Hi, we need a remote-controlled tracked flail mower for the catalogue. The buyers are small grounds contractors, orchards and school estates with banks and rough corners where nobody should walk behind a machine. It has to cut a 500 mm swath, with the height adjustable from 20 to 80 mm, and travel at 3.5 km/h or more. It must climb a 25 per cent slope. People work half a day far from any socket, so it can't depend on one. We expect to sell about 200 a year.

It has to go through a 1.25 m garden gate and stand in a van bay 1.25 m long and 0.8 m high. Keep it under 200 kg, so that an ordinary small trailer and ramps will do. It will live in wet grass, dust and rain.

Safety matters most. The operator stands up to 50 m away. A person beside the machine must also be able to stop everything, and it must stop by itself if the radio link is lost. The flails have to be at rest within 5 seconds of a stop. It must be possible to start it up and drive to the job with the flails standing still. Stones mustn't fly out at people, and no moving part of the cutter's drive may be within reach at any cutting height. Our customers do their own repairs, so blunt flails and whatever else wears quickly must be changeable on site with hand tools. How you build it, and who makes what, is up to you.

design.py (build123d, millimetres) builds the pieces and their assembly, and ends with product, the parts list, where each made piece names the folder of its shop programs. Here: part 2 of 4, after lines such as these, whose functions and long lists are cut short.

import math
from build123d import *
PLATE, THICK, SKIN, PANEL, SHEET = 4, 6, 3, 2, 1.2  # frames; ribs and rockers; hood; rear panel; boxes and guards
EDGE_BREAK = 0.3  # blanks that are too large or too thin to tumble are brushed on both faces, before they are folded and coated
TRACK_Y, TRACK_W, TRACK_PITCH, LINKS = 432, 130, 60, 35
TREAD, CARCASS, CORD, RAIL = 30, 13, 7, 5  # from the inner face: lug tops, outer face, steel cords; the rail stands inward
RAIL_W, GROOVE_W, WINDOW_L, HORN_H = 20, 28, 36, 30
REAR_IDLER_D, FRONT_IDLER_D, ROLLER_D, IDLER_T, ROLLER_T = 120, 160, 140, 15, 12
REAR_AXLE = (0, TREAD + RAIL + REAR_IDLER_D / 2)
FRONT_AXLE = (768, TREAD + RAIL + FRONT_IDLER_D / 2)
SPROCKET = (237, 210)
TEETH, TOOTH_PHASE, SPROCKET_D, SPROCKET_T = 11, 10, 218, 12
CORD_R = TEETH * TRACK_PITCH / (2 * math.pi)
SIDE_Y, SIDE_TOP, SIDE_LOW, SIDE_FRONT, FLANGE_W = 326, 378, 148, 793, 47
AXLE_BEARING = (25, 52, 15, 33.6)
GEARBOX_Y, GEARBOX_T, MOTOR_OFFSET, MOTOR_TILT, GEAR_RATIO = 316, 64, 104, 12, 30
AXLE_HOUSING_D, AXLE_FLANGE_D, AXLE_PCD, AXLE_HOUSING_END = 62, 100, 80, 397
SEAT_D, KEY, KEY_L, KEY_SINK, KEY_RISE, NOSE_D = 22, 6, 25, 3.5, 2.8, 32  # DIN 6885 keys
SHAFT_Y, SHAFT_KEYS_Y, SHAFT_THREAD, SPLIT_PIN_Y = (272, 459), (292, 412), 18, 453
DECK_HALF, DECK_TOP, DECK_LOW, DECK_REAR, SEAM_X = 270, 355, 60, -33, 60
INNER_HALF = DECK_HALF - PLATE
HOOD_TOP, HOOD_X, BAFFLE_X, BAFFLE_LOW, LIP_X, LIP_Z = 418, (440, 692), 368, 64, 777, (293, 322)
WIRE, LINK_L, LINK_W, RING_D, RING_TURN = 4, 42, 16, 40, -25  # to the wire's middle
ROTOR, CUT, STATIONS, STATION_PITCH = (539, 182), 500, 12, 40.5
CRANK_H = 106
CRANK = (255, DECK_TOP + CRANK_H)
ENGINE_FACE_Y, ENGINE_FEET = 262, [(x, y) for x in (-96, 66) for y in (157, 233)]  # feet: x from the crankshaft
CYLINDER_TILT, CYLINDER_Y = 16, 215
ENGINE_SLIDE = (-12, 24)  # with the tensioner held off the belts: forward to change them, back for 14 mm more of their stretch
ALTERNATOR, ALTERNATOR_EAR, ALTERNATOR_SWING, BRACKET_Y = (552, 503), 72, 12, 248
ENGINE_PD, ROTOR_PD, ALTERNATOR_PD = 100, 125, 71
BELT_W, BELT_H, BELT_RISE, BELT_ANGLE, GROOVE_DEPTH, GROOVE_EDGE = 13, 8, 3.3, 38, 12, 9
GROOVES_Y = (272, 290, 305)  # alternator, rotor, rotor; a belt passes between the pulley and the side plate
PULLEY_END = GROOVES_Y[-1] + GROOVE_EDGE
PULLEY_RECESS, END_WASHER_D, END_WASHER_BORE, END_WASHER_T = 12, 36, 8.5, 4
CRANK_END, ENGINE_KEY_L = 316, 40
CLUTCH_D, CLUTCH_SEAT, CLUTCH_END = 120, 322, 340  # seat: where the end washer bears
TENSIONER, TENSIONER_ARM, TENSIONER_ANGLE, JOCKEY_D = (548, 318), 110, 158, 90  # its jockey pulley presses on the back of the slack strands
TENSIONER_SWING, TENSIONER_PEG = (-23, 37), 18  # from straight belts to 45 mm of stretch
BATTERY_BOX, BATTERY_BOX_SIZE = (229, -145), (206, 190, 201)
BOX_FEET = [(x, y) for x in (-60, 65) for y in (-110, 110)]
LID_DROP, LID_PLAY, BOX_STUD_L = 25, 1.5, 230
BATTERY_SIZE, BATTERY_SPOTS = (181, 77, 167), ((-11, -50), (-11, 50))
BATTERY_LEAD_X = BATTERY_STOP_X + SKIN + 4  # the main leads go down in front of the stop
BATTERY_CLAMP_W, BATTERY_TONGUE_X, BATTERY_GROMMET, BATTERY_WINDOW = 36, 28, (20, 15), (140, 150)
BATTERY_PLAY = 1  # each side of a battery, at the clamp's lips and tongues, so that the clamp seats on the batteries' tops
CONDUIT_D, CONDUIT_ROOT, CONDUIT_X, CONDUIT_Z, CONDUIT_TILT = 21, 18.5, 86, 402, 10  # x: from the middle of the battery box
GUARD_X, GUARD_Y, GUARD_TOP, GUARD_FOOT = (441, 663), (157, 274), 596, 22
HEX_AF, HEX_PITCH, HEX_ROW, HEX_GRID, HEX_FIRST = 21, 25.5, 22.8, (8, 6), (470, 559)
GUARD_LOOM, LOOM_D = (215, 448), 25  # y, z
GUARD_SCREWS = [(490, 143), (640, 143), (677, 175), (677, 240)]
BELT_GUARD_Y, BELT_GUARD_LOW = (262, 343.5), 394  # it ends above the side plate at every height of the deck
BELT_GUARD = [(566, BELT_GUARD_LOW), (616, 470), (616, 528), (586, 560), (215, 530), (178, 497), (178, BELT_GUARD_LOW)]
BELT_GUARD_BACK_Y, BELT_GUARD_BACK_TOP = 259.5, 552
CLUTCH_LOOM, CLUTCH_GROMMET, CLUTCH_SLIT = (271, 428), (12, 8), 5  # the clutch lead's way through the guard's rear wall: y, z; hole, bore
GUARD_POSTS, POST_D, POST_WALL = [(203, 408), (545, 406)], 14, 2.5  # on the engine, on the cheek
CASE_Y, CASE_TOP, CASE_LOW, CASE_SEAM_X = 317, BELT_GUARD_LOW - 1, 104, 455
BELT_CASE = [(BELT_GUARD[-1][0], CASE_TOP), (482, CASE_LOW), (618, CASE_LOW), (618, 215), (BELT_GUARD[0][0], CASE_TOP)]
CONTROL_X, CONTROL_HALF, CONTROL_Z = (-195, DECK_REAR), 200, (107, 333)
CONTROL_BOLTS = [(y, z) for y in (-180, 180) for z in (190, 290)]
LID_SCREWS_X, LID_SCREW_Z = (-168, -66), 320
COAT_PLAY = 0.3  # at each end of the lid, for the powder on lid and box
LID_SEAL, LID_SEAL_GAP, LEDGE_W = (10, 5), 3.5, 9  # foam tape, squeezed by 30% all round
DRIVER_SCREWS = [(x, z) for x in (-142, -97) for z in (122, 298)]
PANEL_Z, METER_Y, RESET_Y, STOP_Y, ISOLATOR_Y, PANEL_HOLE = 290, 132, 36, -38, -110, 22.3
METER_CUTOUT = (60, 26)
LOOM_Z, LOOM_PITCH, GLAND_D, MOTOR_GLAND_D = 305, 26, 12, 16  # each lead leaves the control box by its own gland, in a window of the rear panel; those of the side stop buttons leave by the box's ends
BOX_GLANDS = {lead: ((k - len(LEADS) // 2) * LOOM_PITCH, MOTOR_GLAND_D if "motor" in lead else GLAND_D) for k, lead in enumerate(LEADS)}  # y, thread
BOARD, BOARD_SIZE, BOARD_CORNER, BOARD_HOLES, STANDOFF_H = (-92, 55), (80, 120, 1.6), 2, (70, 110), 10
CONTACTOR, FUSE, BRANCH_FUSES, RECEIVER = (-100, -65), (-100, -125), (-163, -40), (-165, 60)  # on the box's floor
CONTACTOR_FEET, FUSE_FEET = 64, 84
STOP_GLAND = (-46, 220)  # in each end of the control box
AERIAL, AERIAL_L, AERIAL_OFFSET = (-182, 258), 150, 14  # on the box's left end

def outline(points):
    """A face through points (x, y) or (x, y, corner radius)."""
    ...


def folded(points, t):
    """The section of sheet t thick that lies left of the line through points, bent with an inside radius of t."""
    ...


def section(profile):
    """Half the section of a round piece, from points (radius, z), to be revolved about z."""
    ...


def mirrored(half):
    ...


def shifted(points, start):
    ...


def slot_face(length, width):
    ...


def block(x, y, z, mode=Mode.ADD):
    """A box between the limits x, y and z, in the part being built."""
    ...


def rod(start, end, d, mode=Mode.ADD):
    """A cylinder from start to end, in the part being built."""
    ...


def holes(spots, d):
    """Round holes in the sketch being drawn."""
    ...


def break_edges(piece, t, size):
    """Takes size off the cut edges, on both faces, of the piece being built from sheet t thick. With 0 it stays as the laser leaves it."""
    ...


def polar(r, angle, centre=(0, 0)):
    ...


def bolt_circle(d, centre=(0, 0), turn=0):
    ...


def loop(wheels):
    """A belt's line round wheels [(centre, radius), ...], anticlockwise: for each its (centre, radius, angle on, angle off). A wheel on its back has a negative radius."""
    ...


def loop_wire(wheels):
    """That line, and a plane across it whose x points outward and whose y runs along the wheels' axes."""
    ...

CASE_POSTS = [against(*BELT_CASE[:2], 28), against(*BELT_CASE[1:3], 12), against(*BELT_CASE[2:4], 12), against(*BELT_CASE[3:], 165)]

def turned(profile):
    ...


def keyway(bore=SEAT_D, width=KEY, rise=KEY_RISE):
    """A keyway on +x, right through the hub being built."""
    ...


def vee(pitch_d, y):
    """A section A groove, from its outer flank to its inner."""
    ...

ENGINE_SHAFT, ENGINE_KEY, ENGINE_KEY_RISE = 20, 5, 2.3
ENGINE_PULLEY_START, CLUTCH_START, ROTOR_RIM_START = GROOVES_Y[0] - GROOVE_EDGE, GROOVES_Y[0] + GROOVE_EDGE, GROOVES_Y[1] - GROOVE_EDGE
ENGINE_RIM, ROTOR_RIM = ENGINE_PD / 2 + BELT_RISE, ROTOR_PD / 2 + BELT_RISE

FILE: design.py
# Battery box; the origin is the middle of its floor's underside

BOX_X, BOX_Y, BOX_H = BATTERY_BOX_SIZE[0] / 2, BATTERY_BOX_SIZE[1] / 2, BATTERY_BOX_SIZE[2]


def battery_wall(conduit, edge):
    """The front wall and the left wall, in one fold; turned about, it gives the other two."""
    with BuildPart() as wall:
        with BuildSketch(Plane.XY.offset(SHEET)):
            add(folded([(BOX_X, SHEET - BOX_Y), (BOX_X, BOX_Y), (-BOX_X, BOX_Y)], SHEET))
        extrude(amount=BOX_H - SHEET)
        break_edges(wall, SHEET, edge)
        if conduit:
            rod((CONDUIT_X, BOX_Y - SHEET, CONDUIT_Z - DECK_TOP), (CONDUIT_X, BOX_Y, CONDUIT_Z - DECK_TOP), CONDUIT_ROOT, Mode.SUBTRACT)
    return wall.part


def make_battery_wall_front(edge=EDGE_BREAK):
    return battery_wall(True, edge)


def make_battery_wall_rear(edge=EDGE_BREAK):
    return battery_wall(False, edge)


def make_battery_floor(edge=EDGE_BREAK):
    with BuildPart() as floor:
        with BuildSketch():
            RectangleRounded(2 * BOX_X, 2 * BOX_Y, 2)
            with Locations(*[(x, y - math.copysign(5, y)) for x, y in BOX_FEET]):
                RectangleRounded(20, 32, 3)
            holes(BOX_FEET, 6.6)
            holes([(BATTERY_LEAD_X, 0)], BATTERY_GROMMET[0])
        extrude(amount=SHEET)
        break_edges(floor, SHEET, edge)
    return floor.part


def make_battery_lid(edge=EDGE_BREAK):
    """The origin is the middle of its underside."""
    x, y = BOX_X + LID_PLAY + SHEET, BOX_Y + LID_PLAY + SHEET
    relief = 2 * SHEET + 0.5
    with BuildPart() as lid:
        for plane, across, along in ((Plane.XZ, x, y), (Plane.YZ, y, x)):
            with BuildSketch(plane):
                add(folded([(across, SHEET - LID_DROP), (across, SHEET), (-across, SHEET), (-across, SHEET - LID_DROP)], SHEET))
            extrude(amount=along - relief, both=True)
        break_edges(lid, SHEET, edge)
        rod((0, 0, 0), (0, 0, SHEET), 11, Mode.SUBTRACT)
    return lid.part


def make_battery_clamp():
    """Holds the batteries down, and its tongues keep them apart."""
    side, lip = BATTERY_SPOTS[1][1] + BATTERY_SIZE[1] / 2 + BATTERY_PLAY + SKIN, 18
    tongue = 2 * BATTERY_SPOTS[1][1] - BATTERY_SIZE[1] - 2 * BATTERY_PLAY
    with BuildPart() as clamp:
        for plane, (far, near), width in ((Plane.YZ, (side, -side), BATTERY_CLAMP_W), (Plane.XZ, (BATTERY_TONGUE_X, -BATTERY_SIZE[0] / 2), tongue)):
            with BuildSketch(plane):
                add(folded([(far, -lip), (far, SKIN), (near, SKIN), (near, -lip)], SKIN))
            extrude(amount=width / 2, both=True)
        rod((0, 0, 0), (0, 0, SKIN), 11, Mode.SUBTRACT)
    return clamp.part


def make_battery_stop():
    """Stands on the floor in front of the batteries, and bridges the grommet."""
    half, height, bridge = BATTERY_SPOTS[1][1] + 20, 16, BATTERY_GROMMET[0] / 2 + 4
    with BuildPart() as stop:
        with BuildSketch():
            add(outline([(-half, 0), (-bridge, 0), (-bridge, 5, 2), (bridge, 5, 2), (bridge, 0), (half, 0), (half, height, 5), (-half, height, 5)]))
        extrude(amount=SKIN)
    return stop.part


# Guards

def make_alternator_hood(edge=EDGE_BREAK):
    """Rear wall, top and front wall of the alternator guard, with the front foot."""
    (rear, front), (right, left) = GUARD_X, GUARD_Y
    with BuildPart() as hood:
        with BuildSketch(Plane.XZ.offset(-left)):
            add(folded([(front + GUARD_FOOT, HOOD_TOP + SHEET), (front, HOOD_TOP + SHEET), (front, GUARD_TOP), (rear, GUARD_TOP), (rear, HOOD_TOP + 1)], SHEET))
        extrude(amount=left - right - SHEET)
        block((rear - 1, front + GUARD_FOOT + 1), (INNER_HALF - 4, left), (HOOD_TOP - 1, HOOD_TOP + 8), Mode.SUBTRACT)  # clears the cheek
        block((rear - 1, rear + 2 * SHEET), (BELT_GUARD_BACK_Y, left), (HOOD_TOP, BELT_GUARD_BACK_TOP), Mode.SUBTRACT)  # the belt and its guard pass
        break_edges(hood, SHEET, edge)
        rod((rear, *GUARD_LOOM), (rear + SHEET, *GUARD_LOOM), LOOM_D, Mode.SUBTRACT)
        for x, y in GUARD_SCREWS[2:]:
            rod((x, y, HOOD_TOP), (x, y, HOOD_TOP + SHEET), 5.5, Mode.SUBTRACT)
    return hood.part


def make_alternator_grille(edge=EDGE_BREAK):
    (rear, front), right = GUARD_X, GUARD_Y[0]
    with BuildPart() as opening:
        with BuildSketch():
            RegularPolygon(HEX_AF / 2, 6, major_radius=False, rotation=30)
        extrude(amount=SHEET)
        if edge:
            with BuildSketch():
                RegularPolygon(HEX_AF / 2 + edge, 6, major_radius=False, rotation=30)
            extrude(amount=edge, taper=45)
            mirror(about=Plane.XY.offset(SHEET / 2))
    with BuildPart() as grille:
        with BuildSketch(Plane.YZ.offset(rear)):
            add(folded([(right - GUARD_FOOT - 2, HOOD_TOP), (right + SHEET, HOOD_TOP), (right + SHEET, GUARD_TOP)], SHEET))
        extrude(amount=front - rear)
        fillet(grille.edges().filter_by(Axis.Y).group_by(Axis.Z)[-1], 2 * SHEET)
        break_edges(grille, SHEET, edge)
        with Locations(*[(HEX_FIRST[0] + (k - row % 2 / 2) * HEX_PITCH, right, HEX_FIRST[1] - row * HEX_ROW) for k in range(HEX_GRID[0]) for row in range(HEX_GRID[1])]):
            add(opening.part, rotation=(-90, 0, 0), mode=Mode.SUBTRACT)
        for x, y in GUARD_SCREWS[:2]:
            rod((x, y, HOOD_TOP), (x, y, HOOD_TOP + SHEET), 5.5, Mode.SUBTRACT)
    return grille.part


def make_belt_guard_back(edge=EDGE_BREAK):
    """Shuts the belts off from the engine to the alternator's bracket."""
    rear, front, foot, step = CRANK[0] + 75, ALTERNATOR[0] - 48, HOOD_TOP + 8, CRANK[1] + 51
    with BuildPart() as back:
        with BuildSketch():
            add(outline([(x, z, 6) for x, z in ((rear, DECK_TOP + 6), (BAFFLE_X - 4, DECK_TOP + 6), (GUARD_X[0] - 4, foot), (front, foot), (front, BELT_GUARD_BACK_TOP),
                                                (rear - 25, BELT_GUARD_BACK_TOP - 15), (rear - 25, step), (rear, step))]))
        extrude(amount=SHEET)
        break_edges(back, SHEET, edge)
    return back.part


def make_belt_guard_rim(edge=EDGE_BREAK):
    (inner, outer), (root, above) = BELT_GUARD_Y, BELT_GUARD[:2]
    rear, (lead_y, lead_z) = BELT_GUARD[-1][0], CLUTCH_LOOM
    with BuildPart() as rim:
        with BuildSketch(Plane.XZ.offset(-outer)):
            add(folded(BELT_GUARD, SHEET))
        extrude(amount=outer - inner)
        with BuildSketch(Plane.XZ.offset(-DECK_HALF - 1)):
            with Locations(Plane(root, x_dir=Vector(above) - Vector(root), z_dir=(0, 0, 1))):
                Rectangle(76, 20)
        extrude(amount=outer - inner, mode=Mode.SUBTRACT)  # clears the cheek
        break_edges(rim, SHEET, edge)
        rod((rear, *CLUTCH_LOOM), (rear + SHEET, *CLUTCH_LOOM), CLUTCH_GROMMET[0], Mode.SUBTRACT)
        block((rear, rear + SHEET), (inner, lead_y), (lead_z - CLUTCH_SLIT / 2, lead_z + CLUTCH_SLIT / 2), Mode.SUBTRACT)  # the guard comes off, and the grommet stays on the lead
    return rim.part


def make_belt_guard_face(edge=EDGE_BREAK):
    """Its lower edge is folded in, over the side plate, to the belt case"""
    (front, _), *corners, (rear, _) = BELT_GUARD
    bend = BELT_GUARD_LOW + 2 * SHEET
    with BuildPart() as face:
        with BuildSketch():
            add(outline([(front + 1.6, bend), *[(x, z, 2 * SHEET) for x, z in corners], (rear, bend)]))
            with Locations(GUARD_POSTS[0]):
                SlotCenterToCenter(-2 * ENGINE_SLIDE[0], 9, mode=Mode.SUBTRACT)  # this post moves with the engine
            holes(GUARD_POSTS[1:], 9)
        extrude(amount=SHEET)
        break_edges(face, SHEET, edge)
        with BuildSketch(Plane.YZ.offset(rear + 2)):
            add(folded([(BELT_GUARD_LOW, BELT_GUARD_Y[1] + SHEET - CASE_Y + 1), (BELT_GUARD_LOW, 0), (bend + 1, 0)], SHEET))
        extrude(amount=front - rear - 4)
        if edge:
            chamfer(face.edges().filter_by(Axis.X).group_by(Axis.Z)[-1], edge)
    return face.part


def make_belt_case_rim(edge=EDGE_BREAK):
    with BuildPart() as rim:
        with BuildSketch(Plane.XZ.offset(-CASE_Y)):
            add(folded(BELT_CASE, SHEET))
        extrude(amount=CASE_Y - DECK_HALF)
        break_edges(rim, SHEET, edge)
        drain = ROTOR[0], (DECK_HALF + CASE_Y) / 2
        rod((*drain, CASE_LOW), (*drain, CASE_LOW + SHEET), 6, Mode.SUBTRACT)
    return rim.part


def case_sheet(rear, front, posts, slotted, edge):
    """The belt case's outer wall from x = rear to front"""
    with BuildPart() as sheet:
        with BuildSketch():
            add(outline([(x, z, 2 * SHEET) for x, z in BELT_CASE]))
            with Locations((rear, 0)):
                Rectangle(front - rear, 2 * CASE_TOP, align=Align.MIN, mode=Mode.INTERSECT)
            holes(posts, 9)
            for x, z in slotted:
                with Locations((x, z)):
                    Rectangle(9, 40, align=(Align.CENTER, Align.MAX), mode=Mode.SUBTRACT)
        extrude(amount=SHEET)
        break_edges(sheet, SHEET, edge)
    return sheet.part


def make_belt_case_side(edge=EDGE_BREAK):
    return case_sheet(0, CASE_SEAM_X, CASE_POSTS[:1], [], edge)


def make_belt_case_cover(edge=EDGE_BREAK):
    """With its upper bolt out and the lower two slack, it is drawn upward off the rotor pulley and the tensioner."""
    return case_sheet(CASE_SEAM_X + 0.5, SIDE_FRONT, CASE_POSTS[1:], CASE_POSTS[1:3], edge)


GUARD_POST_L, CASE_POST_L = BELT_GUARD_Y[1] - DECK_HALF, CASE_Y - DECK_HALF


def make_guard_post():
    return make_ring(POST_D - 2 * POST_WALL, POST_D, GUARD_POST_L)


def make_case_post():
    return make_ring(POST_D - 2 * POST_WALL, POST_D, CASE_POST_L)


# Control box

CONTROL_TOP = CONTROL_Z[1] - LID_SEAL_GAP
CONTROL_FLOOR = CONTROL_Z[0] + SHEET
BOARD_POSTS = [(BOARD[0] + i * BOARD_HOLES[0] / 2, BOARD[1] + j * BOARD_HOLES[1] / 2) for i in (-1, 1) for j in (-1, 1)]
FLOOR_SCREWS = [polar(way * feet / 2, turn, spot) for spot, feet, turn in ((CONTACTOR, CONTACTOR_FEET, 0), (FUSE, FUSE_FEET, 0), (BRANCH_FUSES, FUSE_FEET, 90)) for way in (-1, 1)]


def make_control_box_wall(edge=EDGE_BREAK):
    """The panel and both ends."""
    rear, front = CONTROL_X
    with BuildPart() as wall:
        with BuildSketch(Plane.XY.offset(CONTROL_Z[0])):
            add(folded([(front, CONTROL_HALF), (rear, CONTROL_HALF), (rear, -CONTROL_HALF), (front, -CONTROL_HALF)], SHEET))
        extrude(amount=CONTROL_TOP - CONTROL_Z[0])
        break_edges(wall, SHEET, edge)
        with BuildSketch(Plane.XZ):
            with Locations(*DRIVER_SCREWS):
                Circle(5.5 / 2)
            with Locations(*[(x, LID_SCREW_Z) for x in LID_SCREWS_X]):
                Circle(6.4 / 2)  # clinch nuts
            with Locations(STOP_GLAND):
                Circle((GLAND_D + 0.3) / 2)
        extrude(amount=CONTROL_HALF, both=True, mode=Mode.SUBTRACT)
        with BuildSketch(Plane.YZ.offset(rear)):
            with Locations(*[(y, PANEL_Z) for y in (RESET_Y, STOP_Y, ISOLATOR_Y)]):
                Circle(PANEL_HOLE / 2)
            with Locations((METER_Y, PANEL_Z - 8)):
                Rectangle(*METER_CUTOUT)
        extrude(amount=SHEET, mode=Mode.SUBTRACT)
        rod((AERIAL[0], CONTROL_HALF - SHEET, AERIAL[1]), (AERIAL[0], CONTROL_HALF, AERIAL[1]), GLAND_D + 0.3, Mode.SUBTRACT)
    return wall.part


def make_control_box_tray(edge=EDGE_BREAK):
    """The floor, and the wall that is bolted to the deck."""
    rear, front = CONTROL_X
    with BuildPart() as tray:
        with BuildSketch(Plane.XZ):
            add(folded([(rear + SHEET, CONTROL_Z[0]), (front, CONTROL_Z[0]), (front, CONTROL_TOP)], SHEET))
        extrude(amount=CONTROL_HALF - SHEET, both=True)
        fillet(tray.edges().filter_by(Axis.Z).group_by(Axis.X)[0], 2)
        break_edges(tray, SHEET, edge)
        with BuildSketch(Plane.XY.offset(CONTROL_Z[0])):
            for spots, d in ((BOARD_POSTS, 4.2), (FLOOR_SCREWS, 5.5)):
                with Locations(*spots):
                    Circle(d / 2)
        extrude(amount=SHEET, mode=Mode.SUBTRACT)
        with BuildSketch(Plane.YZ.offset(front)):
            with Locations(*CONTROL_BOLTS):
                Circle(9 / 2)
            for y, d in BOX_GLANDS.values():
                with Locations((y, LOOM_Z)):
                    Circle((d + 0.3) / 2)
        extrude(amount=-SHEET, mode=Mode.SUBTRACT)
    return tray.part


CONTROL_MIDDLE, CONTROL_INSIDE = sum(CONTROL_X) / 2, (CONTROL_X[1] - CONTROL_X[0] - 2 * SHEET, 2 * (CONTROL_HALF - SHEET))


def frame(length, width, bar, t):
    """Its top lies at z = 0."""
    with BuildPart() as ring:
        with BuildSketch():
            RectangleRounded(length, width, SHEET)
            RectangleRounded(length - 2 * bar, width - 2 * bar, 4, mode=Mode.SUBTRACT)
        extrude(amount=-t)
    return ring.part


def make_control_box_ledge():
    """Welded into the top of the box, for the lid's seal to bear on."""
    return frame(*CONTROL_INSIDE, LEDGE_W, SHEET)


CONTROL_LID_HALF = CONTROL_HALF + COAT_PLAY + SHEET


def make_control_box_lid(edge=EDGE_BREAK):
    top = CONTROL_Z[1] + SHEET
    with BuildPart() as lid:
        with BuildSketch(Plane.YZ.offset(CONTROL_X[0] - SHEET)):
            add(folded([(CONTROL_LID_HALF, top - LID_DROP), (CONTROL_LID_HALF, top), (-CONTROL_LID_HALF, top), (-CONTROL_LID_HALF, top - LID_DROP)], SHEET))
        extrude(amount=CONTROL_X[1] - CONTROL_X[0] + 1)
        break_edges(lid, SHEET, edge)
        with BuildSketch(Plane.XZ):
            with Locations(*[(x, LID_SCREW_Z) for x in LID_SCREWS_X]):
                Circle(5.5 / 2)
        extrude(amount=CONTROL_LID_HALF, both=True, mode=Mode.SUBTRACT)
    return lid.part


def make_control_board():
    with BuildPart() as board:
        with BuildSketch():
            RectangleRounded(*BOARD_SIZE[:2], BOARD_CORNER)
            with GridLocations(*BOARD_HOLES, 2, 2):
                Circle(3.2 / 2, mode=Mode.SUBTRACT)
        extrude(amount=BOARD_SIZE[2])
    return board.part


# Standard parts

HEXAGON = {5: (8, 3.5, 4.7, 6.2), 6: (10, 4, 5.2, 7), 8: (13, 5.3, 6.8, 9.2), 10: (16, 6.4, 8.4, 11.4), 12: (18, 7.5, 10.8, 14), 20: (30, 12.5, 18, 24)}  # flats, head, nut, lock nut
WASHERS = {6: (6.4, 12, 1.6), 8: (8.4, 16, 1.6), 10: (10.5, 20, 2), 12: (13, 24, 2.5), 18: (19, 34, 3), 20: (21, 37, 3)}
ROUND_HEADS = {3: (5.6, 2.4), 5: (9.5, 2.75), 6: (10.5, 3.3), 8: (14, 4.4)}
BOLT_THREAD = {50: 18, 100: 46, 200: 52, 250: 65, 300: 65}  # by the bolt's length: the M10 flail bolt, and M20 to ISO 4014


def hexagon(flats, height):
    with BuildPart() as prism:
        with BuildSketch():
            RegularPolygon(flats / 2, 6, major_radius=False)
        extrude(amount=height)
        if flats > 20:
            corner = flats * 0.58
            revolve(section([(0, 0), (corner, 0), (corner, height - flats * 0.06), (flats / 2 - 0.1, height), (0, height)]), Axis.Z, mode=Mode.INTERSECT)
    return prism.part


def shank(d, length, plain=0):
    neck = [(d / 2 - 0.03, 0), (d / 2 - 0.03, -plain), (d / 2, -plain)] if plain else [(d / 2, 0)]
    return section([(0, 0), *neck, (d / 2, 0.6 - length), (d / 2 - 0.6, -length), (0, -length)])


def make_bolt(d, length, plain=False):
    with BuildPart() as bolt:
        add(hexagon(*HEXAGON[d][:2]))
        revolve(shank(d, length, length - BOLT_THREAD[length] if plain else 0), Axis.Z)
    return bolt.part


def make_nut(d, lock=False):
    flats, _, height, full = HEXAGON[d]
    with BuildPart() as nut:
        add(hexagon(flats, height))
        if lock:
            revolve(section([(0, height), (0.47 * flats, height), (0.4 * flats, full), (0, full)]), Axis.Z)
        rod((0, 0, 0), (0, 0, full), d, Mode.SUBTRACT)
    return nut.part


def make_ring(bore, outside, width):
    with BuildPart() as ring:
        rod((0, 0, 0), (0, 0, width), outside)
        rod((0, 0, 0), (0, 0, width), bore, Mode.SUBTRACT)
    return ring.part


def make_washer(d):
    return make_ring(*WASHERS[d])


def socket(flats, top, depth):
    with BuildSketch(Plane.XY.offset(top - depth)) as hollow:
        RegularPolygon(flats / 2, 6, major_radius=False)
    return hollow.sketch


def make_round_screw(d, length):
    head, height = ROUND_HEADS[d]
    with BuildPart() as screw:
        revolve(section([(0, 0), (head / 2, 0), (head / 2, 0.4 * height), (0.27 * head, height), (0, height)]), Axis.Z)
        revolve(shank(d, length), Axis.Z)
        extrude(socket(0.6 * d, height, 0.6 * height), amount=height, mode=Mode.SUBTRACT)
    return screw.part


def make_countersunk_screw(length):
    with BuildPart() as screw:
        revolve(section([(0, 0), (8.96, 0), (4, -4.96), (4, 0.8 - length), (3.2, -length), (0, -length)]), Axis.Z)
        extrude(socket(5, 0, 3.5), amount=4, mode=Mode.SUBTRACT)
    return screw.part


def make_threaded_rod(d, length):
    with BuildPart() as stud:
        revolve(shank(d, length), Axis.Z)
    return stud.part


def make_castle_nut():
    with BuildPart() as nut:
        add(hexagon(27, 15))
        rod((0, 0, 0), (0, 0, 15), SHAFT_THREAD, Mode.SUBTRACT)
        with Locations((0, 0, 15)), PolarLocations(0, 3):
            Box(40, 4.5, 12, mode=Mode.SUBTRACT)
    return nut.part


def make_split_pin():
    """It lies along z, from its eye down."""
    with BuildPart() as pin:
        rod((0, 0, 1), (0, 0, -36), 3.7)
        with Locations(Location((0, 0, 3.2), (90, 0, 0))):
            Torus(2.7, 1.1)
        block((-0.1, 0.1), (-3, 3), (-36, -3), Mode.SUBTRACT)
    return pin.part


def make_key(width, length):
    with BuildPart() as key:
        extrude(slot_face(length, width), amount=width)
    return key.part


def make_inner_ring(bearing):
    return make_ring(bearing[0], bearing[3], bearing[2])


def make_outer_ring(bearing):
    return make_ring(bearing[3] + 0.6, bearing[1], bearing[2])


EXTERNAL_CIRCLIP_T = 1.2  # ring thickness
EXTERNAL_CIRCLIP_LUG = 4.4  # height of the lugs, across the ring
EXTERNAL_CIRCLIP_B = 3  # ring's width opposite the gap
EXTERNAL_CIRCLIP_HOLE = 2  # plier holes
EXTERNAL_CIRCLIP_WIDE = 4  # width of a lug, along the ring
EXTERNAL_CIRCLIP_GROOVE = 23.9  # groove diameter
EXTERNAL_CIRCLIP_GAP = 4.2  # gap between the lugs, fitted


def make_external_circlip_ring():
    inner = EXTERNAL_CIRCLIP_GROOVE / 2  # it sits on the groove's floor
    across = EXTERNAL_CIRCLIP_GAP / 2 + EXTERNAL_CIRCLIP_WIDE / 2  # from the middle to a plier hole
    with BuildPart() as ring:
        with BuildSketch() as flat:
            with Locations((0, 0.2 * EXTERNAL_CIRCLIP_B)):
                Circle(inner + 0.8 * EXTERNAL_CIRCLIP_B)  # off centre: the ring thins towards its lugs
            with Locations((-across, -0.6 * inner), (across, -0.6 * inner)):
                Rectangle(EXTERNAL_CIRCLIP_WIDE, inner + EXTERNAL_CIRCLIP_LUG, align=(Align.CENTER, Align.MAX))
            Circle(inner + EXTERNAL_CIRCLIP_LUG, mode=Mode.INTERSECT)
            Circle(inner, mode=Mode.SUBTRACT)
            Rectangle(EXTERNAL_CIRCLIP_GAP, inner + 2 * EXTERNAL_CIRCLIP_LUG, align=(Align.CENTER, Align.MAX), mode=Mode.SUBTRACT)
            fillet(flat.vertices(), 0.15 * EXTERNAL_CIRCLIP_B)
            down = math.sqrt((inner + EXTERNAL_CIRCLIP_LUG - EXTERNAL_CIRCLIP_HOLE) ** 2 - across**2)
            with Locations((-across, -down), (across, -down)):
                Circle(EXTERNAL_CIRCLIP_HOLE / 2, mode=Mode.SUBTRACT)  # for the pliers
        extrude(amount=EXTERNAL_CIRCLIP_T)
    return ring.part


INTERNAL_CIRCLIP_T = 2  # ring thickness
INTERNAL_CIRCLIP_LUG = 6.7  # height of the lugs, across the ring
INTERNAL_CIRCLIP_B = 4.7  # ring's width opposite the gap
INTERNAL_CIRCLIP_HOLE = 2.5  # plier holes
INTERNAL_CIRCLIP_GROOVE = 55  # groove diameter
INTERNAL_CIRCLIP_GAP = 7.6  # gap between the lugs, fitted


def make_internal_circlip_ring():
    outer = INTERNAL_CIRCLIP_GROOVE / 2  # it presses on the groove's floor
    reach, across = outer - INTERNAL_CIRCLIP_LUG + INTERNAL_CIRCLIP_HOLE, INTERNAL_CIRCLIP_GAP / 2 + INTERNAL_CIRCLIP_HOLE  # a plier hole from the middle of the ring, and of the gap
    turn = math.asin(across / reach)
    with BuildPart() as ring:
        with BuildSketch() as flat:
            Circle(outer + INTERNAL_CIRCLIP_B)
            with Locations((0, -0.2 * INTERNAL_CIRCLIP_B)):
                Circle(outer - 0.8 * INTERNAL_CIRCLIP_B, mode=Mode.SUBTRACT)  # off centre: the ring thins towards its lugs
            with Locations(Location((0, 0, 0), (0, 0, math.degrees(turn)))):
                with Locations((-INTERNAL_CIRCLIP_GAP / 4, -outer)):
                    Rectangle(2 * INTERNAL_CIRCLIP_HOLE + INTERNAL_CIRCLIP_GAP / 2, 2 * INTERNAL_CIRCLIP_LUG)
            mirror(about=Plane.YZ)
            Circle(outer, mode=Mode.INTERSECT)
            Rectangle(INTERNAL_CIRCLIP_GAP, 2 * outer, align=(Align.CENTER, Align.MAX), mode=Mode.SUBTRACT)
            fillet(flat.vertices(), 0.2 * INTERNAL_CIRCLIP_B)
            with Locations(*[(side * across, -reach * math.cos(turn)) for side in (-1, 1)]):
                Circle(INTERNAL_CIRCLIP_HOLE / 2, mode=Mode.SUBTRACT)  # for the pliers
        extrude(amount=INTERNAL_CIRCLIP_T)
    return ring.part


def make_shaft_seal():
    with BuildPart() as seal:
        rim, lip = AXLE_BEARING[1] / 2 + 0.1, NOSE_D / 2
        revolve(section([(rim, 0), (rim, 7), (lip + 1, 7), (lip, 3), (lip + 2, 1.5), (lip + 3, 5), (rim - 2, 5), (rim - 2, 0)]), Axis.Z)
    return seal.part


def make_clinch_nut():
    with BuildPart() as nut:
        revolve(section([(2.5, -0.9), (3.2, -0.9), (3.2, 0), (4.35, 0), (4.35, 2), (2.5, 2)]), Axis.Z)
    return nut.part

def make_grommet(hole, bore, t):
    """The panel lies from z = 0 down to -t."""
    r, lip = hole / 2, hole / 2 + 1.5
    with BuildPart() as grommet:
        revolve(section([(bore / 2, 2), (lip, 2), (lip, 0), (r, 0), (r, -t), (lip, -t), (lip, -t - 2), (bore / 2, -t - 2)]), Axis.Z)
    return grommet.part


GLANDS = {12: (15, 12, 16.8, 22, 6.5), 16: (19, 15.2, 21.3, 25, 9)}  # flats, neck, dome, height, the thickest cable
GLAND_NUT_H = 2.8


def make_cable_gland(d):
    flats, neck, dome, height, bore = GLANDS[d]
    with BuildPart() as gland:
        add(hexagon(flats, 3.5))
        revolve(section([(0, -8), (d / 2, -8), (d / 2, 3.5), (neck / 2 - 0.1, 3.5), (neck / 2 - 0.1, 5.5), (dome / 2, 5.5), (dome / 2, height - 6), (neck / 2, height), (0, height)]), Axis.Z)
        rod((0, 0, -8), (0, 0, height), bore, Mode.SUBTRACT)
    return gland.part


def make_gland_nut(d):
    with BuildPart() as nut:
        add(hexagon(GLANDS[d][0], GLAND_NUT_H))
        rod((0, 0, 0), (0, 0, GLAND_NUT_H), d, Mode.SUBTRACT)
    return nut.part


CLIP_BORE, CLIP_R, CLIP_LEG, CLIP_REACH = 15, 10.3, 2.2, 16


def make_cable_clip():
    """The origin is its screw hole; the cables run along y."""
    with BuildPart() as clip:
        ends = [(-CLIP_REACH, y, CLIP_R) for y in (-7.5, 7.5)]
        rod(*ends, 2 * CLIP_R - 0.2)
        block((-CLIP_REACH, 7.5), (-7.5, 7.5), (0, CLIP_LEG))
        rod(*ends, CLIP_BORE, Mode.SUBTRACT)
        rod((0, 0, 0), (0, 0, CLIP_LEG), 6.4, Mode.SUBTRACT)
    return clip.part


def make_lid_seal():
    return frame(*CONTROL_INSIDE, *LID_SEAL)


def make_v_belt(*wheels):
    """Round a pulley on the crankshaft and the wheels (centre, pitch radius)."""
    low = BELT_W / 2 - BELT_H * math.tan(math.radians(BELT_ANGLE / 2))
    line, across = loop_wire([(CRANK, ENGINE_PD / 2), *wheels])
    with BuildPart() as belt:
        sweep(across * outline(mirrored([(BELT_RISE - BELT_H, low), (BELT_RISE, BELT_W / 2)])), path=line)
    return belt.part


def make_curtain_strand():
    """A quick link and its ring; the origin is where the link hangs in its hole."""
    r = LINK_W / 2
    with BuildPart() as strand:
        with BuildLine(Plane.XZ) as path:
            Line((r, -r), (r, r - LINK_L))
            ThreePointArc((r, r - LINK_L), (0, -LINK_L), (-r, r - LINK_L))
            Line((-r, r - LINK_L), (-r, -r))
            ThreePointArc((-r, -r), (0, 0), (r, -r))
        with BuildSketch(Plane.XY.offset(-r)):
            with Locations((r, 0)):
                Circle(WIRE / 2)
        sweep(path=path.wire())
        with BuildSketch(Plane.XY.offset(r - LINK_L + 1)):
            with Locations((r, 0)):
                RegularPolygon(4, 6)  # the link's nut
        extrude(amount=13)
        with Locations(Plane((0, 0, WIRE - 0.6 - LINK_L - RING_D / 2), z_dir=(*polar(1, RING_TURN), 0))):
            Torus(RING_D / 2, WIRE / 2)
    return strand.part


CONDUIT_PATH, CONDUIT_BEND = [(0, -4), (0, 34), (92, 78), (107, 215)], 36  # from the battery box's wall


def make_conduit():
    bore, pitch = CONDUIT_D - 5, 5.5
    with BuildPart() as conduit:
        with BuildLine() as path:
            FilletPolyline(*CONDUIT_PATH, radius=CONDUIT_BEND)
        line = path.wire()
        with BuildSketch(Plane(line @ 0, z_dir=line % 0)):
            Circle(CONDUIT_ROOT / 2)
            Circle(bore / 2, mode=Mode.SUBTRACT)
        sweep(path=line)
        rib = make_ring(bore + 1, CONDUIT_D, 2.5)
        add([Plane(line @ u, z_dir=line % u).location * rib for u in (k * pitch / line.length for k in range(int(line.length / pitch)))])
    return conduit.part


# The rubber track, sketched with x forward and y up

TRACK_WHEELS = [(SPROCKET, CORD_R), (REAR_AXLE, REAR_IDLER_D / 2 + RAIL + CORD), (FRONT_AXLE, FRONT_IDLER_D / 2 + RAIL + CORD)]


def track_spots(offset):
    """A plane at each link, offset links on from the window over a sprocket tooth: x along the track, z outward from its inner face."""
    wraps, runs = loop(TRACK_WHEELS), []
    for (c, r, on, off), (c2, r2, _, _) in zip(wraps, [*wraps[1:], wraps[0]]):
        runs += [(r * math.radians(off - on), c, r, on, True), (math.dist(polar(r, off, c), polar(r2, off, c2)), c, r, off, False)]
    length = sum(run[0] for run in runs)
    first = CORD_R * math.radians((TOOTH_PHASE - wraps[0][2]) % (360 / TEETH))
    for k in range(LINKS):
        s = (first + (k + offset) * length / LINKS) % length
        for run, c, r, angle, curved in runs:
            if s <= run:
                break
            s -= run
        angle += math.degrees(s / r) if curved else 0
        spot = polar(0 if curved else s, angle + 90, polar(r - CORD, angle, c))
        yield Plane((*spot, 0), x_dir=(*polar(1, angle - 90), 0), z_dir=(*polar(1, angle), 0))


def tread_block(foot, top, low, high, hand, crown=0):
    """Its top falls toward the track's edge by the angle crown."""
    lower, upper = ([(s, hand * u, z) for s, u in points] for points, z in ((foot, low), (top, high)))
    facets = [lower, upper, *[(lower[k - 1], lower[k], upper[k], upper[k - 1]) for k in range(len(foot))]]
    with BuildPart() as lump:
        add(Solid(Shell([Face(Wire.make_polygon(facet)) for facet in facets])).fix())
        if crown:
            split(bisect_by=Plane(Pos(0, 0, high) * Rot(-hand * crown, 0, 0)), keep=Keep.BOTTOM)
    return lump.part


def make_track():
    half, groove, rail = TRACK_W / 2, GROOVE_W / 2, RAIL_W / 2
    lug_foot = [(-22, groove + 0.5), (9, groove + 0.5), (30, groove + 28.5), (30, half - 2), (2, half - 2), (2, 51), (-10, 35), (-22, 35)]
    lug_top = [(-15, 18), (3, 18), (22.5, 44), (22.5, half - 4), (10, half - 4), (10, 49), (-5, 29), (-15, 29)]
    horn_foot, horn_top = [(-14, rail + 0.5), (14, rail + 0.5), (14, 27), (-14, 27)], [(-5, 13), (5, 13), (5, 21), (-5, 21)]
    lumps = [lump for hand in (1, -1) for lump in (tread_block(lug_foot, lug_top, CORD - 0.5, TREAD + 2, hand, 6), tread_block(horn_foot, horn_top, 2, -HORN_H, hand))]
    line, across = loop_wire(TRACK_WHEELS)
    carcass = mirrored([(-RAIL, rail), (0, rail), (0, half - 1.5), (1.5, half), (CARCASS - 1.5, half), (CARCASS, half - 1.5), (CARCASS, groove), (CORD + 2, groove - 2)])
    with BuildPart() as track:
        sweep(across * Pos(-CORD, 0) * outline(carcass), path=line)
        add([spot.location * lump for spot in track_spots(0.5) for lump in lumps])
        with Locations(*track_spots(0)):
            Box(WINDOW_L, RAIL_W - 2, 2 * CARCASS + 4, mode=Mode.SUBTRACT)  # the sprocket's teeth enter here
        block((-200, 1000), (-20, 0), (-TRACK_W, TRACK_W), Mode.SUBTRACT)  # lugs flatten on the ground
    return track.part


# The engine, bought whole; the origin lies on its feet under the crankshaft, at the middle of the machine

BORE_AXIS = Plane((0, CYLINDER_Y, CRANK_H), x_dir=(0, 1, 0), z_dir=(-math.cos(math.radians(CYLINDER_TILT)), 0, math.sin(math.radians(CYLINDER_TILT))))
FAN_Y, RECOIL_Y, TANK_Z, HEAD_END = (64, 136), 24, (212, 257, 311), 226
ENGINE_BOSS = [(GUARD_POSTS[0][0] - CRANK[0], y, GUARD_POSTS[0][1] - DECK_TOP) for y in (250, DECK_HALF)]  # tapped for the belt guard
STARTER, CRANK_THREAD = (116, 160), 28


def make_engine_block():
    with BuildPart() as engine:
        with BuildSketch(Plane.XZ.offset(-FAN_Y[1])):
            add(outline([(-72, 15), (44, 15), (44, 46), (80, 60, 14), (80, 184, 40), (-84, 184, 30), (-84, 56, 10), (-72, 46)]))
        extrude(amount=FAN_Y[1] - ENGINE_FACE_Y + 8)
        block((-112, 82), (FAN_Y[1] + 4, 248), (0, 15))
        with BuildSketch():
            with Locations(*ENGINE_FEET):
                Circle(9 / 2)
        extrude(amount=15, mode=Mode.SUBTRACT)
        with Locations(BORE_AXIS):
            Cylinder(40, 190, align=(Align.CENTER, Align.CENTER, Align.MIN))
            with Locations(*[(0, 0, 104 + 10 * k) for k in range(8)]):
                Box(100, 100, 3)  # cooling fins
            with Locations((0, 0, HEAD_END)):
                Box(100, 96, 44, align=(Align.CENTER, Align.CENTER, Align.MAX))  # head
        rod((0, 250, CRANK_H), (0, ENGINE_FACE_Y, CRANK_H), 90)
        rod(*ENGINE_BOSS, 16)
        rod((-185, 252, 190), (-185, 252, 226), 26)  # exhaust pipe
        rod((-215, 125, 175), (-195, 170, 165), 28)  # inlet pipe
        block((-240, -180), (100, 130.5), (150, 200), Mode.SUBTRACT)
        for x in (-55, 45):
            block((x - 10, x + 10), (150, 180), (170, TANK_Z[0]))  # tank brackets
        block((70, STARTER[0] - 33), (175, 245), (STARTER[1] - 20, STARTER[1] + 10))
        block((70, 122), (140, 152), (92, 116))  # key box bracket
        rod((60, 215, 50), (92, 225, 72), 24)  # oil filler
        rod((0, ENGINE_FACE_Y - 30, CRANK_H), (0, ENGINE_FACE_Y, CRANK_H), 25.1, Mode.SUBTRACT)
        rod(*ENGINE_BOSS, 8, Mode.SUBTRACT)
    return engine.part


def make_valve_cover():
    with BuildPart() as cover:
        with BuildSketch(BORE_AXIS.offset(HEAD_END)):
            RectangleRounded(100, 104, 16)
        extrude(amount=4)
        for z, size, corner in ((4, 86, 26), (38, 72, 22)):
            with BuildSketch(BORE_AXIS.offset(HEAD_END + z)):
                RectangleRounded(size, size, corner)
        loft()
        fillet(cover.faces().sort_by(Axis((0, 0, 0), BORE_AXIS.z_dir))[-1].edges(), 8)
        with BuildSketch(BORE_AXIS.offset(HEAD_END + 4)):
            with GridLocations(82, 86, 2, 2):
                RegularPolygon(5.5, 6)
        extrude(amount=6)
        with BuildSketch(BORE_AXIS.offset(HEAD_END + 38)):
            with GridLocations(16, 0, 3, 1):
                SlotOverall(40, 8, rotation=90)  # pressed ribs
        extrude(amount=1.5, taper=40)
    return cover.part


def make_fan_housing():
    with BuildPart() as housing:
        with BuildSketch(Plane.XZ.offset(-FAN_Y[1])):
            make_face(loop_wire([((0, CRANK_H), 100), ((-170, 176), 20), ((-162, 96), 20)])[0].edges())  # its tail leads the air to the cylinder
        extrude(amount=FAN_Y[1] - FAN_Y[0])
        fillet(housing.faces().sort_by(Axis.Y)[0].edges(), 9)
        face = Plane((0, FAN_Y[0], CRANK_H), x_dir=(1, 0, 0), z_dir=(0, -1, 0))
        depth = FAN_Y[0] - RECOIL_Y
        add(face.location * turned([(0, 0), (90, 0), (90, 4), (86, 4), (82, depth - 12, 8), (56, depth, 10), (0, depth)]))  # recoil starter
        with Locations(face.offset(depth)), PolarLocations(71, 28):
            Box(26, 7, 36, mode=Mode.SUBTRACT)  # air slots
        with Locations(face.offset(depth)):
            Cylinder(44, 3, mode=Mode.SUBTRACT)
        with Locations(face.offset(4)), PolarLocations(90, 3, 90):
            Cylinder(6, 9)
        with BuildSketch(face.offset(8.5)):
            with PolarLocations(92, 3, 90):
                RegularPolygon(4, 6)  # the recoil starter's bolts
        extrude(amount=3.5)
        with BuildSketch(face.offset(-12)):
            with Locations((84, 16)):
                RectangleRounded(56, 56, 20)  # blister over the starter's pinion
        extrude(amount=FAN_Y[0] + 12 - FAN_Y[1])
        with BuildSketch(face):
            with Locations((-165, 70), (-158, -10)):
                RegularPolygon(5, 6)  # the housing's bolts
        extrude(amount=5)
        rod((-60, 46, 150), (-108, 40, 182), 18)
        with Locations(Plane((-116, 38, 188), z_dir=(0.55, 0, 0.83))):
            add(turned([(0, -36), (11, -36, 8), (13, 0), (11, 36, 8), (0, 36)]))  # pull handle
    return housing.part


def tank_plan(inset, z):
    rear, front, right, left, corner = -187 + inset, 114 - inset, 44 + inset, 214 - inset, 40 - inset / 2
    points = [(rear, right + corner), (rear + corner, right), (front - corner, right), (front, right + corner), (front, left - corner), (front - corner, left), (rear + corner, left), (rear, left - corner)]
    return Pos(0, 0, z) * outline([(x, y, 30) for x, y in points])


def make_fuel_tank():
    low, seam, top = TANK_Z
    cap = (-32, 127)
    with BuildPart() as tank:
        loft([tank_plan(14, seam), tank_plan(19, top)])
        fillet(tank.faces().sort_by(Axis.Z)[-1].edges(), 19)
        loft([tank_plan(26, low), tank_plan(14, seam - 4)])
        extrude(tank_plan(0, seam - 4), amount=4)  # rolled seam
        with BuildSketch(Plane.XY.offset(top)):
            with Locations((-10, 129)):
                RectangleRounded(155, 78, 30)
            with Locations((-120, 129)), GridLocations(0, 30, 1, 3):
                SlotOverall(48, 14)  # pressed ribs
        extrude(amount=2.5, taper=45)
        rod((*cap, top), (*cap, top + 7), 56)
        with BuildSketch(Plane.XY.offset(top + 6)):
            with Locations(cap):
                Circle(37)
                with PolarLocations(41, 10):
                    Circle(7, mode=Mode.SUBTRACT)
        extrude(amount=11)
        rod((*cap, top + 17), (*cap, top + 19), 60)
    return tank.part


def make_air_cleaner():
    with BuildPart() as cover:
        with BuildSketch(Plane.XY.offset(260)):
            add(outline([(-279, 46, 12), (-195, 46, 12), (-195, 200, 20), (-232, 244, 14), (-279, 244, 12)]))
        extrude(amount=56)
        fillet(cover.faces().sort_by(Axis.Z)[-1].edges(), 8)
        with BuildSketch(Plane.XY.offset(316)):
            with Locations((-240, 138)):
                RectangleRounded(48, 156, 10)
        extrude(amount=3, taper=30)
        for y, d in ((99, 30), (166, 22)):
            add(Pos(-239, y, 319) * make_ring(d - 5, d, 1.5))  # moulded rings
        rod((-239, 99, 316), (-239, 99, 326), 12)
        with BuildSketch(Plane.YZ.offset(-241)):
            add(outline([(92, 322), (106, 322), (115, 331, 2), (108, 335, 2), (99, 325), (90, 335, 2), (83, 331, 2)]))  # wing nut
        extrude(amount=4)
        block((-281, -278), (92, 148), (284, 294))
    return cover.part


def make_air_cleaner_base():
    with BuildPart() as base:
        with BuildSketch(Plane.XY.offset(260)):
            with Locations((-237, 104)):
                RectangleRounded(80, 112, 12)
        extrude(amount=-27, taper=3)
    return base.part


def make_carburettor():
    with BuildPart() as carburettor:
        with BuildSketch(Plane.XY.offset(233)):
            with Locations((-237, 96)):
                RectangleRounded(64, 69, 10)
        extrude(amount=-92)
        rod((-232, 100, 141), (-232, 100, 104), 48)  # float bowl
        rod((-232, 100, 104), (-232, 100, 96), 14)
        for z in (170, 192):
            block((-246, -234), (48, 62), (z, z + 6))  # choke and fuel tap
        for y in (76, 116):
            rod((-269, y, 160), (-272, y, 160), 10)  # cover screws
        for x in (-257, -217):
            rod((x, 62, 181), (x, 57, 181), 9)
        block((-206, -168), (56, 62), (203, 206))  # throttle lever
        block((-212, -204), (56, 68), (203, 206))
    return carburettor.part


def make_silencer():
    right, left, low, top = 236, 300, 226, 327
    with BuildPart() as silencer:
        with BuildSketch(Plane.YZ.offset(-206)):
            add(outline([(right, low, 4), (left, low, 4), (left, top, 31), (right, top, 31)]))
        extrude(amount=274)
        with BuildSketch(Plane.YZ.offset(-206)) as mouth:
            add(outline([(right + 2, low + 12), (left - 2, low + 12), (left - 2, top - 2, 29), (right + 2, top - 2, 29)]))
        extrude(amount=12, mode=Mode.SUBTRACT)
        extrude(Pos(270, 0, 0) * mouth.sketch, amount=4, mode=Mode.SUBTRACT)
        rod((-190, 272, 290), (-212, 272, 290), 24)  # tail pipe
        rod((-195, 272, 290), (-212, 272, 290), 20, Mode.SUBTRACT)
        with Locations(*[(x, left - 14, top - 8) for x in range(-185, 50, 18)]):
            Box(8, 18, 12, align=(Align.CENTER, Align.CENTER, Align.MIN), mode=Mode.SUBTRACT)  # slots in the heat shield
        for x in (-75, -63):
            rod((x, 262, top - 4), (x, 262, top + 1.5), 7)  # its screws
    return silencer.part


def make_key_box():
    with BuildPart() as box:
        for z, y, width in ((80, 117, 86), (240, 132, 56)):
            with BuildSketch(Plane.XY.offset(z)):
                with Locations((140, y)):
                    RectangleRounded(36, width, 6)
        loft()
        fillet(box.faces().sort_by(Axis.Z)[-1].edges(), 4)
        for z, y, width in ((86, 120, 56), (232, 132, 34)):
            with BuildSketch(Plane.XY.offset(z)):
                with Locations((157, y)):
                    RectangleRounded(8, width, 2.5)  # raised strip
        loft()
        block((130, 150), (72, 84), (92, 112))  # circuit breaker
        rod((140, 72, 102), (140, 67, 102), 10)
        rod((138, 95, 152), (138, 80, 154), 26, Mode.SUBTRACT)
    return box.part


def make_ignition_key():
    with BuildPart() as key:
        rod((138, 95, 152), (138, 80, 154), 26)
        with BuildSketch(Plane.YZ.offset(137)):
            with Locations((70, 155)):
                RectangleRounded(24, 22, 6)
            holes([(64, 155)], 6)
        extrude(amount=2.5)
        with Locations(Location((138.25, 64, 143), (90, 0, 0))):
            Torus(10, 1.2)  # key ring
        with BuildSketch(Plane.YZ.offset(137)):
            add(outline([(56, 136, 5), (56, 118, 4), (61, 116), (61, 94, 2), (66, 94, 2), (66, 116), (72, 118, 4), (72, 136, 5)]))  # spare key
        extrude(amount=2.5)
    return key.part


def make_starter_motor():
    with BuildPart() as motor:
        rod((STARTER[0], 166, STARTER[1]), (STARTER[0], 258, STARTER[1]), 66)
        fillet(motor.edges().filter_by(GeomType.CIRCLE), 6)
        block((STARTER[0] - 33, STARTER[0]), (180, 240), (STARTER[1] - 18, STARTER[1] + 8))
        rod((STARTER[0] + 14, 178, STARTER[1] - 42), (STARTER[0] + 14, 228, STARTER[1] - 42), 32)  # solenoid
    return motor.part


def make_crankshaft():
    """z runs outward from the pulley's shoulder."""
    end = CRANK_END - ENGINE_PULLEY_START
    with BuildPart() as shaft:
        revolve(section([(0, -30), (12.5, -30), (12.5, 0), (ENGINE_SHAFT / 2 - 0.01, 0), (ENGINE_SHAFT / 2 - 0.01, end - 1), (ENGINE_SHAFT / 2 - 1, end), (4, end), (4, end - CRANK_THREAD), (0, end - CRANK_THREAD)]), Axis.Z)
        extrude(Plane((ENGINE_SHAFT / 2 - 3, 0, end / 2), x_dir=(0, 0, 1), z_dir=(1, 0, 0)) * slot_face(ENGINE_KEY_L, ENGINE_KEY), amount=5, mode=Mode.SUBTRACT)
    return shaft.part



def make_alternator():
    """z runs outward from the face that lies on the bracket."""
    with BuildPart() as case:
        revolve(section([(0, -84), (50, -84, 8), (58, -62), (60, -62), (60, -28), (58, -28), (56, 0, 6), (24, 0), (22, 14), (8.6, 14), (8.6, -10), (0, -10)]), Axis.Z)
        with BuildSketch():
            SlotCenterToCenter(2 * ALTERNATOR_EAR, 22, rotation=90)
            holes([(0, 0)], 60)
            holes([(0, ALTERNATOR_EAR), (0, -ALTERNATOR_EAR)], 8)
        extrude(amount=-14)
        with Locations((0, 0, -84)), PolarLocations(38, 12):
            Box(18, 7, 10, mode=Mode.SUBTRACT)  # air slots
        rod((-45, 15, -70), (-68, 15, -70), 10)  # output stud
    return case.part


def make_alternator_pulley():
    rim, y = ALTERNATOR_PD / 2 + BELT_RISE, GROOVES_Y[0]
    return turned(shifted([(0, y + 16), (11, y + 16), (11, y + GROOVE_EDGE), (rim, y + GROOVE_EDGE), *vee(ALTERNATOR_PD, y), (rim, y - GROOVE_EDGE), (8.5, y - GROOVE_EDGE), (8.5, BRACKET_Y - 9), (0, BRACKET_Y - 9)], BRACKET_Y))


def make_clutch_pulley():
    """Hub, rotor, armature and twin pulley, as they turn together while the coil is fed. z runs outward from the engine pulley."""
    grooves, face = [p for y in GROOVES_Y[1:] for p in vee(ENGINE_PD, y)[::-1]], CLUTCH_D / 2 - 3
    with BuildPart() as pulley:
        revolve(section(shifted([
            (ENGINE_SHAFT / 2, CLUTCH_START), (17, CLUTCH_START), (17, CLUTCH_START + 1), (ENGINE_RIM, CLUTCH_START + 1), *grooves, (ENGINE_RIM, PULLEY_END - 1), (46, PULLEY_END - 1), (46, PULLEY_END + 1),
            (face, PULLEY_END + 1), (face, CLUTCH_END - 11), (24, CLUTCH_END - 11), (24, CLUTCH_END - 2), (26, CLUTCH_END - 2), (26, CLUTCH_END),
            (END_WASHER_D / 2 + 1, CLUTCH_END), (END_WASHER_D / 2 + 1, CLUTCH_SEAT), (ENGINE_SHAFT / 2, CLUTCH_SEAT)], CLUTCH_START)), Axis.Z)
        keyway(ENGINE_SHAFT, ENGINE_KEY, ENGINE_KEY_RISE)
    return pulley.part


CLUTCH_ARM = Vector(GUARD_POSTS[0]) - Vector(CRANK)


def make_clutch_field():
    """The coil, and the brake shoes that springs pull the armature on to. It rides on the hub, and its arm, toward +x, takes the brake's torque to a guard post."""
    r = CLUTCH_D / 2
    with BuildPart() as field:
        revolve(section(shifted([(24.05, CLUTCH_END - 10.5), (r - 2, CLUTCH_END - 10.5), (r - 2, PULLEY_END + 2), (r, PULLEY_END + 2), (r, CLUTCH_END),
                                 (26.5, CLUTCH_END), (26.5, CLUTCH_END - 2.05), (24.05, CLUTCH_END - 2.05)], CLUTCH_START)), Axis.Z)
        with BuildSketch(Plane.XY.offset(CLUTCH_END - CLUTCH_START)):
            SlotCenterPoint((r, 0), (CLUTCH_ARM.length, 0), POST_D + 7)
            holes([(CLUTCH_ARM.length, 0)], POST_D + 0.3)
        extrude(amount=-SKIN)
    return field.part


# The tensioner; z runs outward from the cheek, and the arm lies toward +x
TENSIONER_D, TENSIONER_H, ARM_Z, JOCKEY_AXLE = 56, 38, (1.5, 11), 17
JOCKEY_Z = (GROOVES_Y[1] - BELT_W / 2 - 1 - DECK_HALF, GROOVES_Y[2] + BELT_W / 2 + 1 - DECK_HALF)


def make_tensioner_case():
    """It holds the spring. Its peg stands in the cheek, and its lug stops the arm."""
    r = TENSIONER_D / 2
    with BuildPart() as case:
        revolve(section([(4.25, 0), (r + 3, 0), (r + 3, ARM_Z[0] - 0.1), (r, ARM_Z[0] - 0.1), (r, ARM_Z[1] + 0.1), (r + 3, ARM_Z[1] + 0.1), (r + 3, TENSIONER_H, 4), (4.25, TENSIONER_H)]), Axis.Z)
        rod((-TENSIONER_PEG, 0, 0), (-TENSIONER_PEG, 0, 0.5 - PLATE), 6)
        rod((r + 6, 0, ARM_Z[1] + 2), (r + 6, 0, ARM_Z[0] + 2), 5)
        block((r, r + 6), (-2.5, 2.5), (ARM_Z[1] + 0.1, ARM_Z[1] + 2))
    return case.part


def make_tensioner_arm():
    """A spanner on its axle's head holds it off the belts."""
    r, (low, high) = TENSIONER_D / 2, TENSIONER_SWING
    with BuildPart() as arm:
        with BuildSketch(Plane.XY.offset(ARM_Z[0])):
            make_face(loop_wire([((0, 0), r + 4), ((TENSIONER_ARM, 0), 13)])[0].edges())
            holes([(0, 0)], TENSIONER_D + 0.1)
            SlotArc(CenterArc((0, 0), r + 6, low, high - low), 5.05, mode=Mode.SUBTRACT)
        extrude(amount=ARM_Z[1] - ARM_Z[0])
        rod((TENSIONER_ARM, 0, ARM_Z[1]), (TENSIONER_ARM, 0, JOCKEY_Z[0] - 0.1), JOCKEY_AXLE + 7)
        rod((TENSIONER_ARM, 0, ARM_Z[1]), (TENSIONER_ARM, 0, JOCKEY_Z[1] - 5.9), JOCKEY_AXLE)
        add(Pos(TENSIONER_ARM, 0, JOCKEY_Z[1] - 5.9) * hexagon(19, 7))
    return arm.part


def make_jockey_pulley():
    low, high = JOCKEY_Z
    bore, rim = JOCKEY_AXLE / 2 + 0.02, JOCKEY_D / 2
    return turned([(bore, low), (22, low), (22, low + 13), (rim - 3, low + 13), (rim - 3, low), (rim, low), (rim, high), (rim - 3, high), (rim - 3, high - 13), (22, high - 13), (22, high - 6), (bore, high - 6)])


MOTOR_L, BRAKE_L, MOTOR_SOCKET = 140, 42, 62


def make_gearbox():
    """z runs outward from its face; the motor lies toward -x."""
    with BuildPart() as gearbox:
        with BuildSketch():
            SlotCenterPoint((-MOTOR_OFFSET / 2, 0), (0, 0), 112)
            with Locations(*[polar(58, a, (-MOTOR_OFFSET, 0)) for a in (100, 150, 210, 260)], *[polar(58, a) for a in (80, -80, 0)]):
                Circle(7)  # lugs for the case bolts
        extrude(amount=-GEARBOX_T)
        for z in (-18, -GEARBOX_T):
            with BuildSketch(Plane.XY.offset(z)):
                with Locations((-MOTOR_OFFSET / 2, 0)):
                    Rectangle(300, 200)
                SlotCenterPoint((-MOTOR_OFFSET / 2, 0), (0, 0), 108, mode=Mode.SUBTRACT)
            extrude(amount=18, mode=Mode.SUBTRACT)
        rod((0, 0, 0), (0, 0, -54), 35.2, Mode.SUBTRACT)
        for x, y in bolt_circle(AXLE_PCD):
            rod((x, y, 0), (x, y, -GEARBOX_T), 9, Mode.SUBTRACT)
    return gearbox.part


def make_gearbox_output():
    with BuildPart() as sleeve:
        add(Pos(0, 0, -53) * make_ring(SEAT_D, 35, 52))
        keyway()
    return sleeve.part


def make_track_motor():
    with BuildPart() as motor:
        with BuildSketch(Plane.XY.offset(-GEARBOX_T - 18)):
            with Locations((-MOTOR_OFFSET, 0)):
                Circle(50)
                with PolarLocations(52, 24):
                    Rectangle(10, 4)  # cooling fins
        extrude(amount=36 - MOTOR_L)
        rod((-MOTOR_OFFSET, 0, -GEARBOX_T), (-MOTOR_OFFSET, 0, -GEARBOX_T - MOTOR_L), 101)
        block((-MOTOR_OFFSET - MOTOR_SOCKET, -MOTOR_OFFSET), (-18, 18), (-GEARBOX_T - MOTOR_L, 18 - GEARBOX_T - MOTOR_L))  # sockets for the phases and the Hall sensors
    return motor.part


def make_motor_brake():
    with BuildPart() as brake:
        rod((-MOTOR_OFFSET, 0, -GEARBOX_T - MOTOR_L), (-MOTOR_OFFSET, 0, -GEARBOX_T - MOTOR_L - BRAKE_L), 92)
        fillet(brake.edges().sort_by(Axis.Z)[0], 6)
    return brake.part


BATTERY_POSTS = [(BATTERY_SIZE[0] / 2 - 14, y) for y in (-24, 24)]
POST_TOP, POST_THREAD = BATTERY_SIZE[2] + 8, 12


def make_battery():
    with BuildPart() as battery:
        Box(*BATTERY_SIZE, align=(Align.CENTER, Align.CENTER, Align.MIN))
        chamfer(battery.edges().filter_by(Axis.Z) + battery.edges().group_by(Axis.Z)[-1], 2)
        for x, y in BATTERY_POSTS:
            block((x - 6, x + 6), (y - 6, y + 6), (BATTERY_SIZE[2], POST_TOP))
            rod((x, y, POST_TOP), (x, y, POST_TOP - POST_THREAD), 5, Mode.SUBTRACT)
    return battery.part


FUSE_BLOCK_STUDS, FUSE_TAB = [(-4, y, 3.5) for y in (-28, -16)], 1.5  # the studs' tips


def make_battery_fuses():
    """The origin is the top of the post that its tab is bolted to."""
    with BuildPart() as fuses:
        block((-45, -10), (-44, 12), (BATTERY_SIZE[2] - POST_TOP, 10))
        fillet(fuses.edges().filter_by(Axis.Z), 3)
        block((-10, 5.5), (-5.5, 5.5), (0, FUSE_TAB))
        rod((0, 0, 0), (0, 0, FUSE_TAB), 5.5, Mode.SUBTRACT)
        for x, y, z in FUSE_BLOCK_STUDS:
            rod((-10, y, z), (x, y, z), 8)
    return fuses.part


def make_terminal_boot():
    """Stands on the battery, grips a post and covers its bolt; the lead leaves toward +x."""
    with BuildPart() as boot:
        block((-8.5, 9.5), (-8.5, 8.5), (0, 16))
        fillet(boot.edges().filter_by(Axis.Z) + boot.edges().group_by(Axis.Z)[-1], 2)
        block((-5.9, 5.9), (-5.9, 5.9), (0, 14), Mode.SUBTRACT)
        block((0, 9.5), (-5.6, 5.6), (3, 11), Mode.SUBTRACT)
        block((5.9, 9.5), (-5.6, 5.6), (0, 3), Mode.SUBTRACT)
    return boot.part


DRIVER = tuple(sum(v) / 4 for v in zip(*DRIVER_SCREWS))
DRIVER_HOLES = [(x - DRIVER[0], z - DRIVER[1]) for x, z in DRIVER_SCREWS]
DRIVER_STUDS, DRIVER_SOCKETS, DRIVER_TERMINAL_Z = (37, 30), (15, 82), 20


def make_motor_driver():
    """Its base lies on z = 0."""
    with BuildPart() as driver:
        with BuildSketch():
            RectangleRounded(64, 190, 4)
            holes(DRIVER_HOLES, 5)
        extrude(amount=6)
        block((-32, 32), (-76, 76), (6, 36))
        with Locations((0, 0, DRIVER_TERMINAL_Z)):
            with GridLocations(0, 2 * DRIVER_STUDS[1], 1, 2):
                Cylinder(5, 2 * DRIVER_STUDS[0], rotation=(0, 90, 0))  # supply terminals
            with GridLocations(2 * DRIVER_SOCKETS[0], 0, 2, 1):
                Box(20, 2 * DRIVER_SOCKETS[1], 14)  # sockets
        with Locations((0, 0, 38)), GridLocations(10, 0, 7, 1):
            Box(3, 152, 4)
    return driver.part


def footed_unit(feet, size, studs):
    with BuildPart() as unit:
        with BuildSketch():
            RectangleRounded(feet + 14, size[1], 4)
            holes([(-feet / 2, 0), (feet / 2, 0)], 5)
        extrude(amount=10)
        Box(*size, align=(Align.CENTER, Align.CENTER, Align.MIN))
        for x, y in studs:
            rod((x, y, size[2]), (x, y, size[2] + 10), 8)
    return unit.part


CONTACTOR_SIZE, FUSE_SIZE, BRANCH_SIZE, RECEIVER_SIZE = (48, 42, 62), (66, 28, 26), (66, 36, 26), (26, 46, 15)
CONTACTOR_STUD, FUSE_STUD, BRANCH_STUD = 14, 19, 9  # from the middle
CONTROL_FUSE = (FUSE_STUD, FUSE_SIZE[1] / 2 + 5, FUSE_SIZE[2])  # its terminal


def make_contactor():
    return footed_unit(CONTACTOR_FEET, CONTACTOR_SIZE, [(-CONTACTOR_STUD, 0), (CONTACTOR_STUD, 0)])


def make_fuse_holder():
    """The control circuit's blade fuse sits beside the output stud."""
    x, y, top = CONTROL_FUSE
    with BuildPart() as holder:
        add(footed_unit(FUSE_FEET, FUSE_SIZE, [(-FUSE_STUD, 0), (FUSE_STUD, 0)]))
        block((x - 11, x + 11), (y - 5, y + 5), (0, top))
    return holder.part


def make_branch_fuses():
    return footed_unit(FUSE_FEET, BRANCH_SIZE, [(-FUSE_STUD, 0), (FUSE_STUD, -BRANCH_STUD), (FUSE_STUD, BRANCH_STUD)])
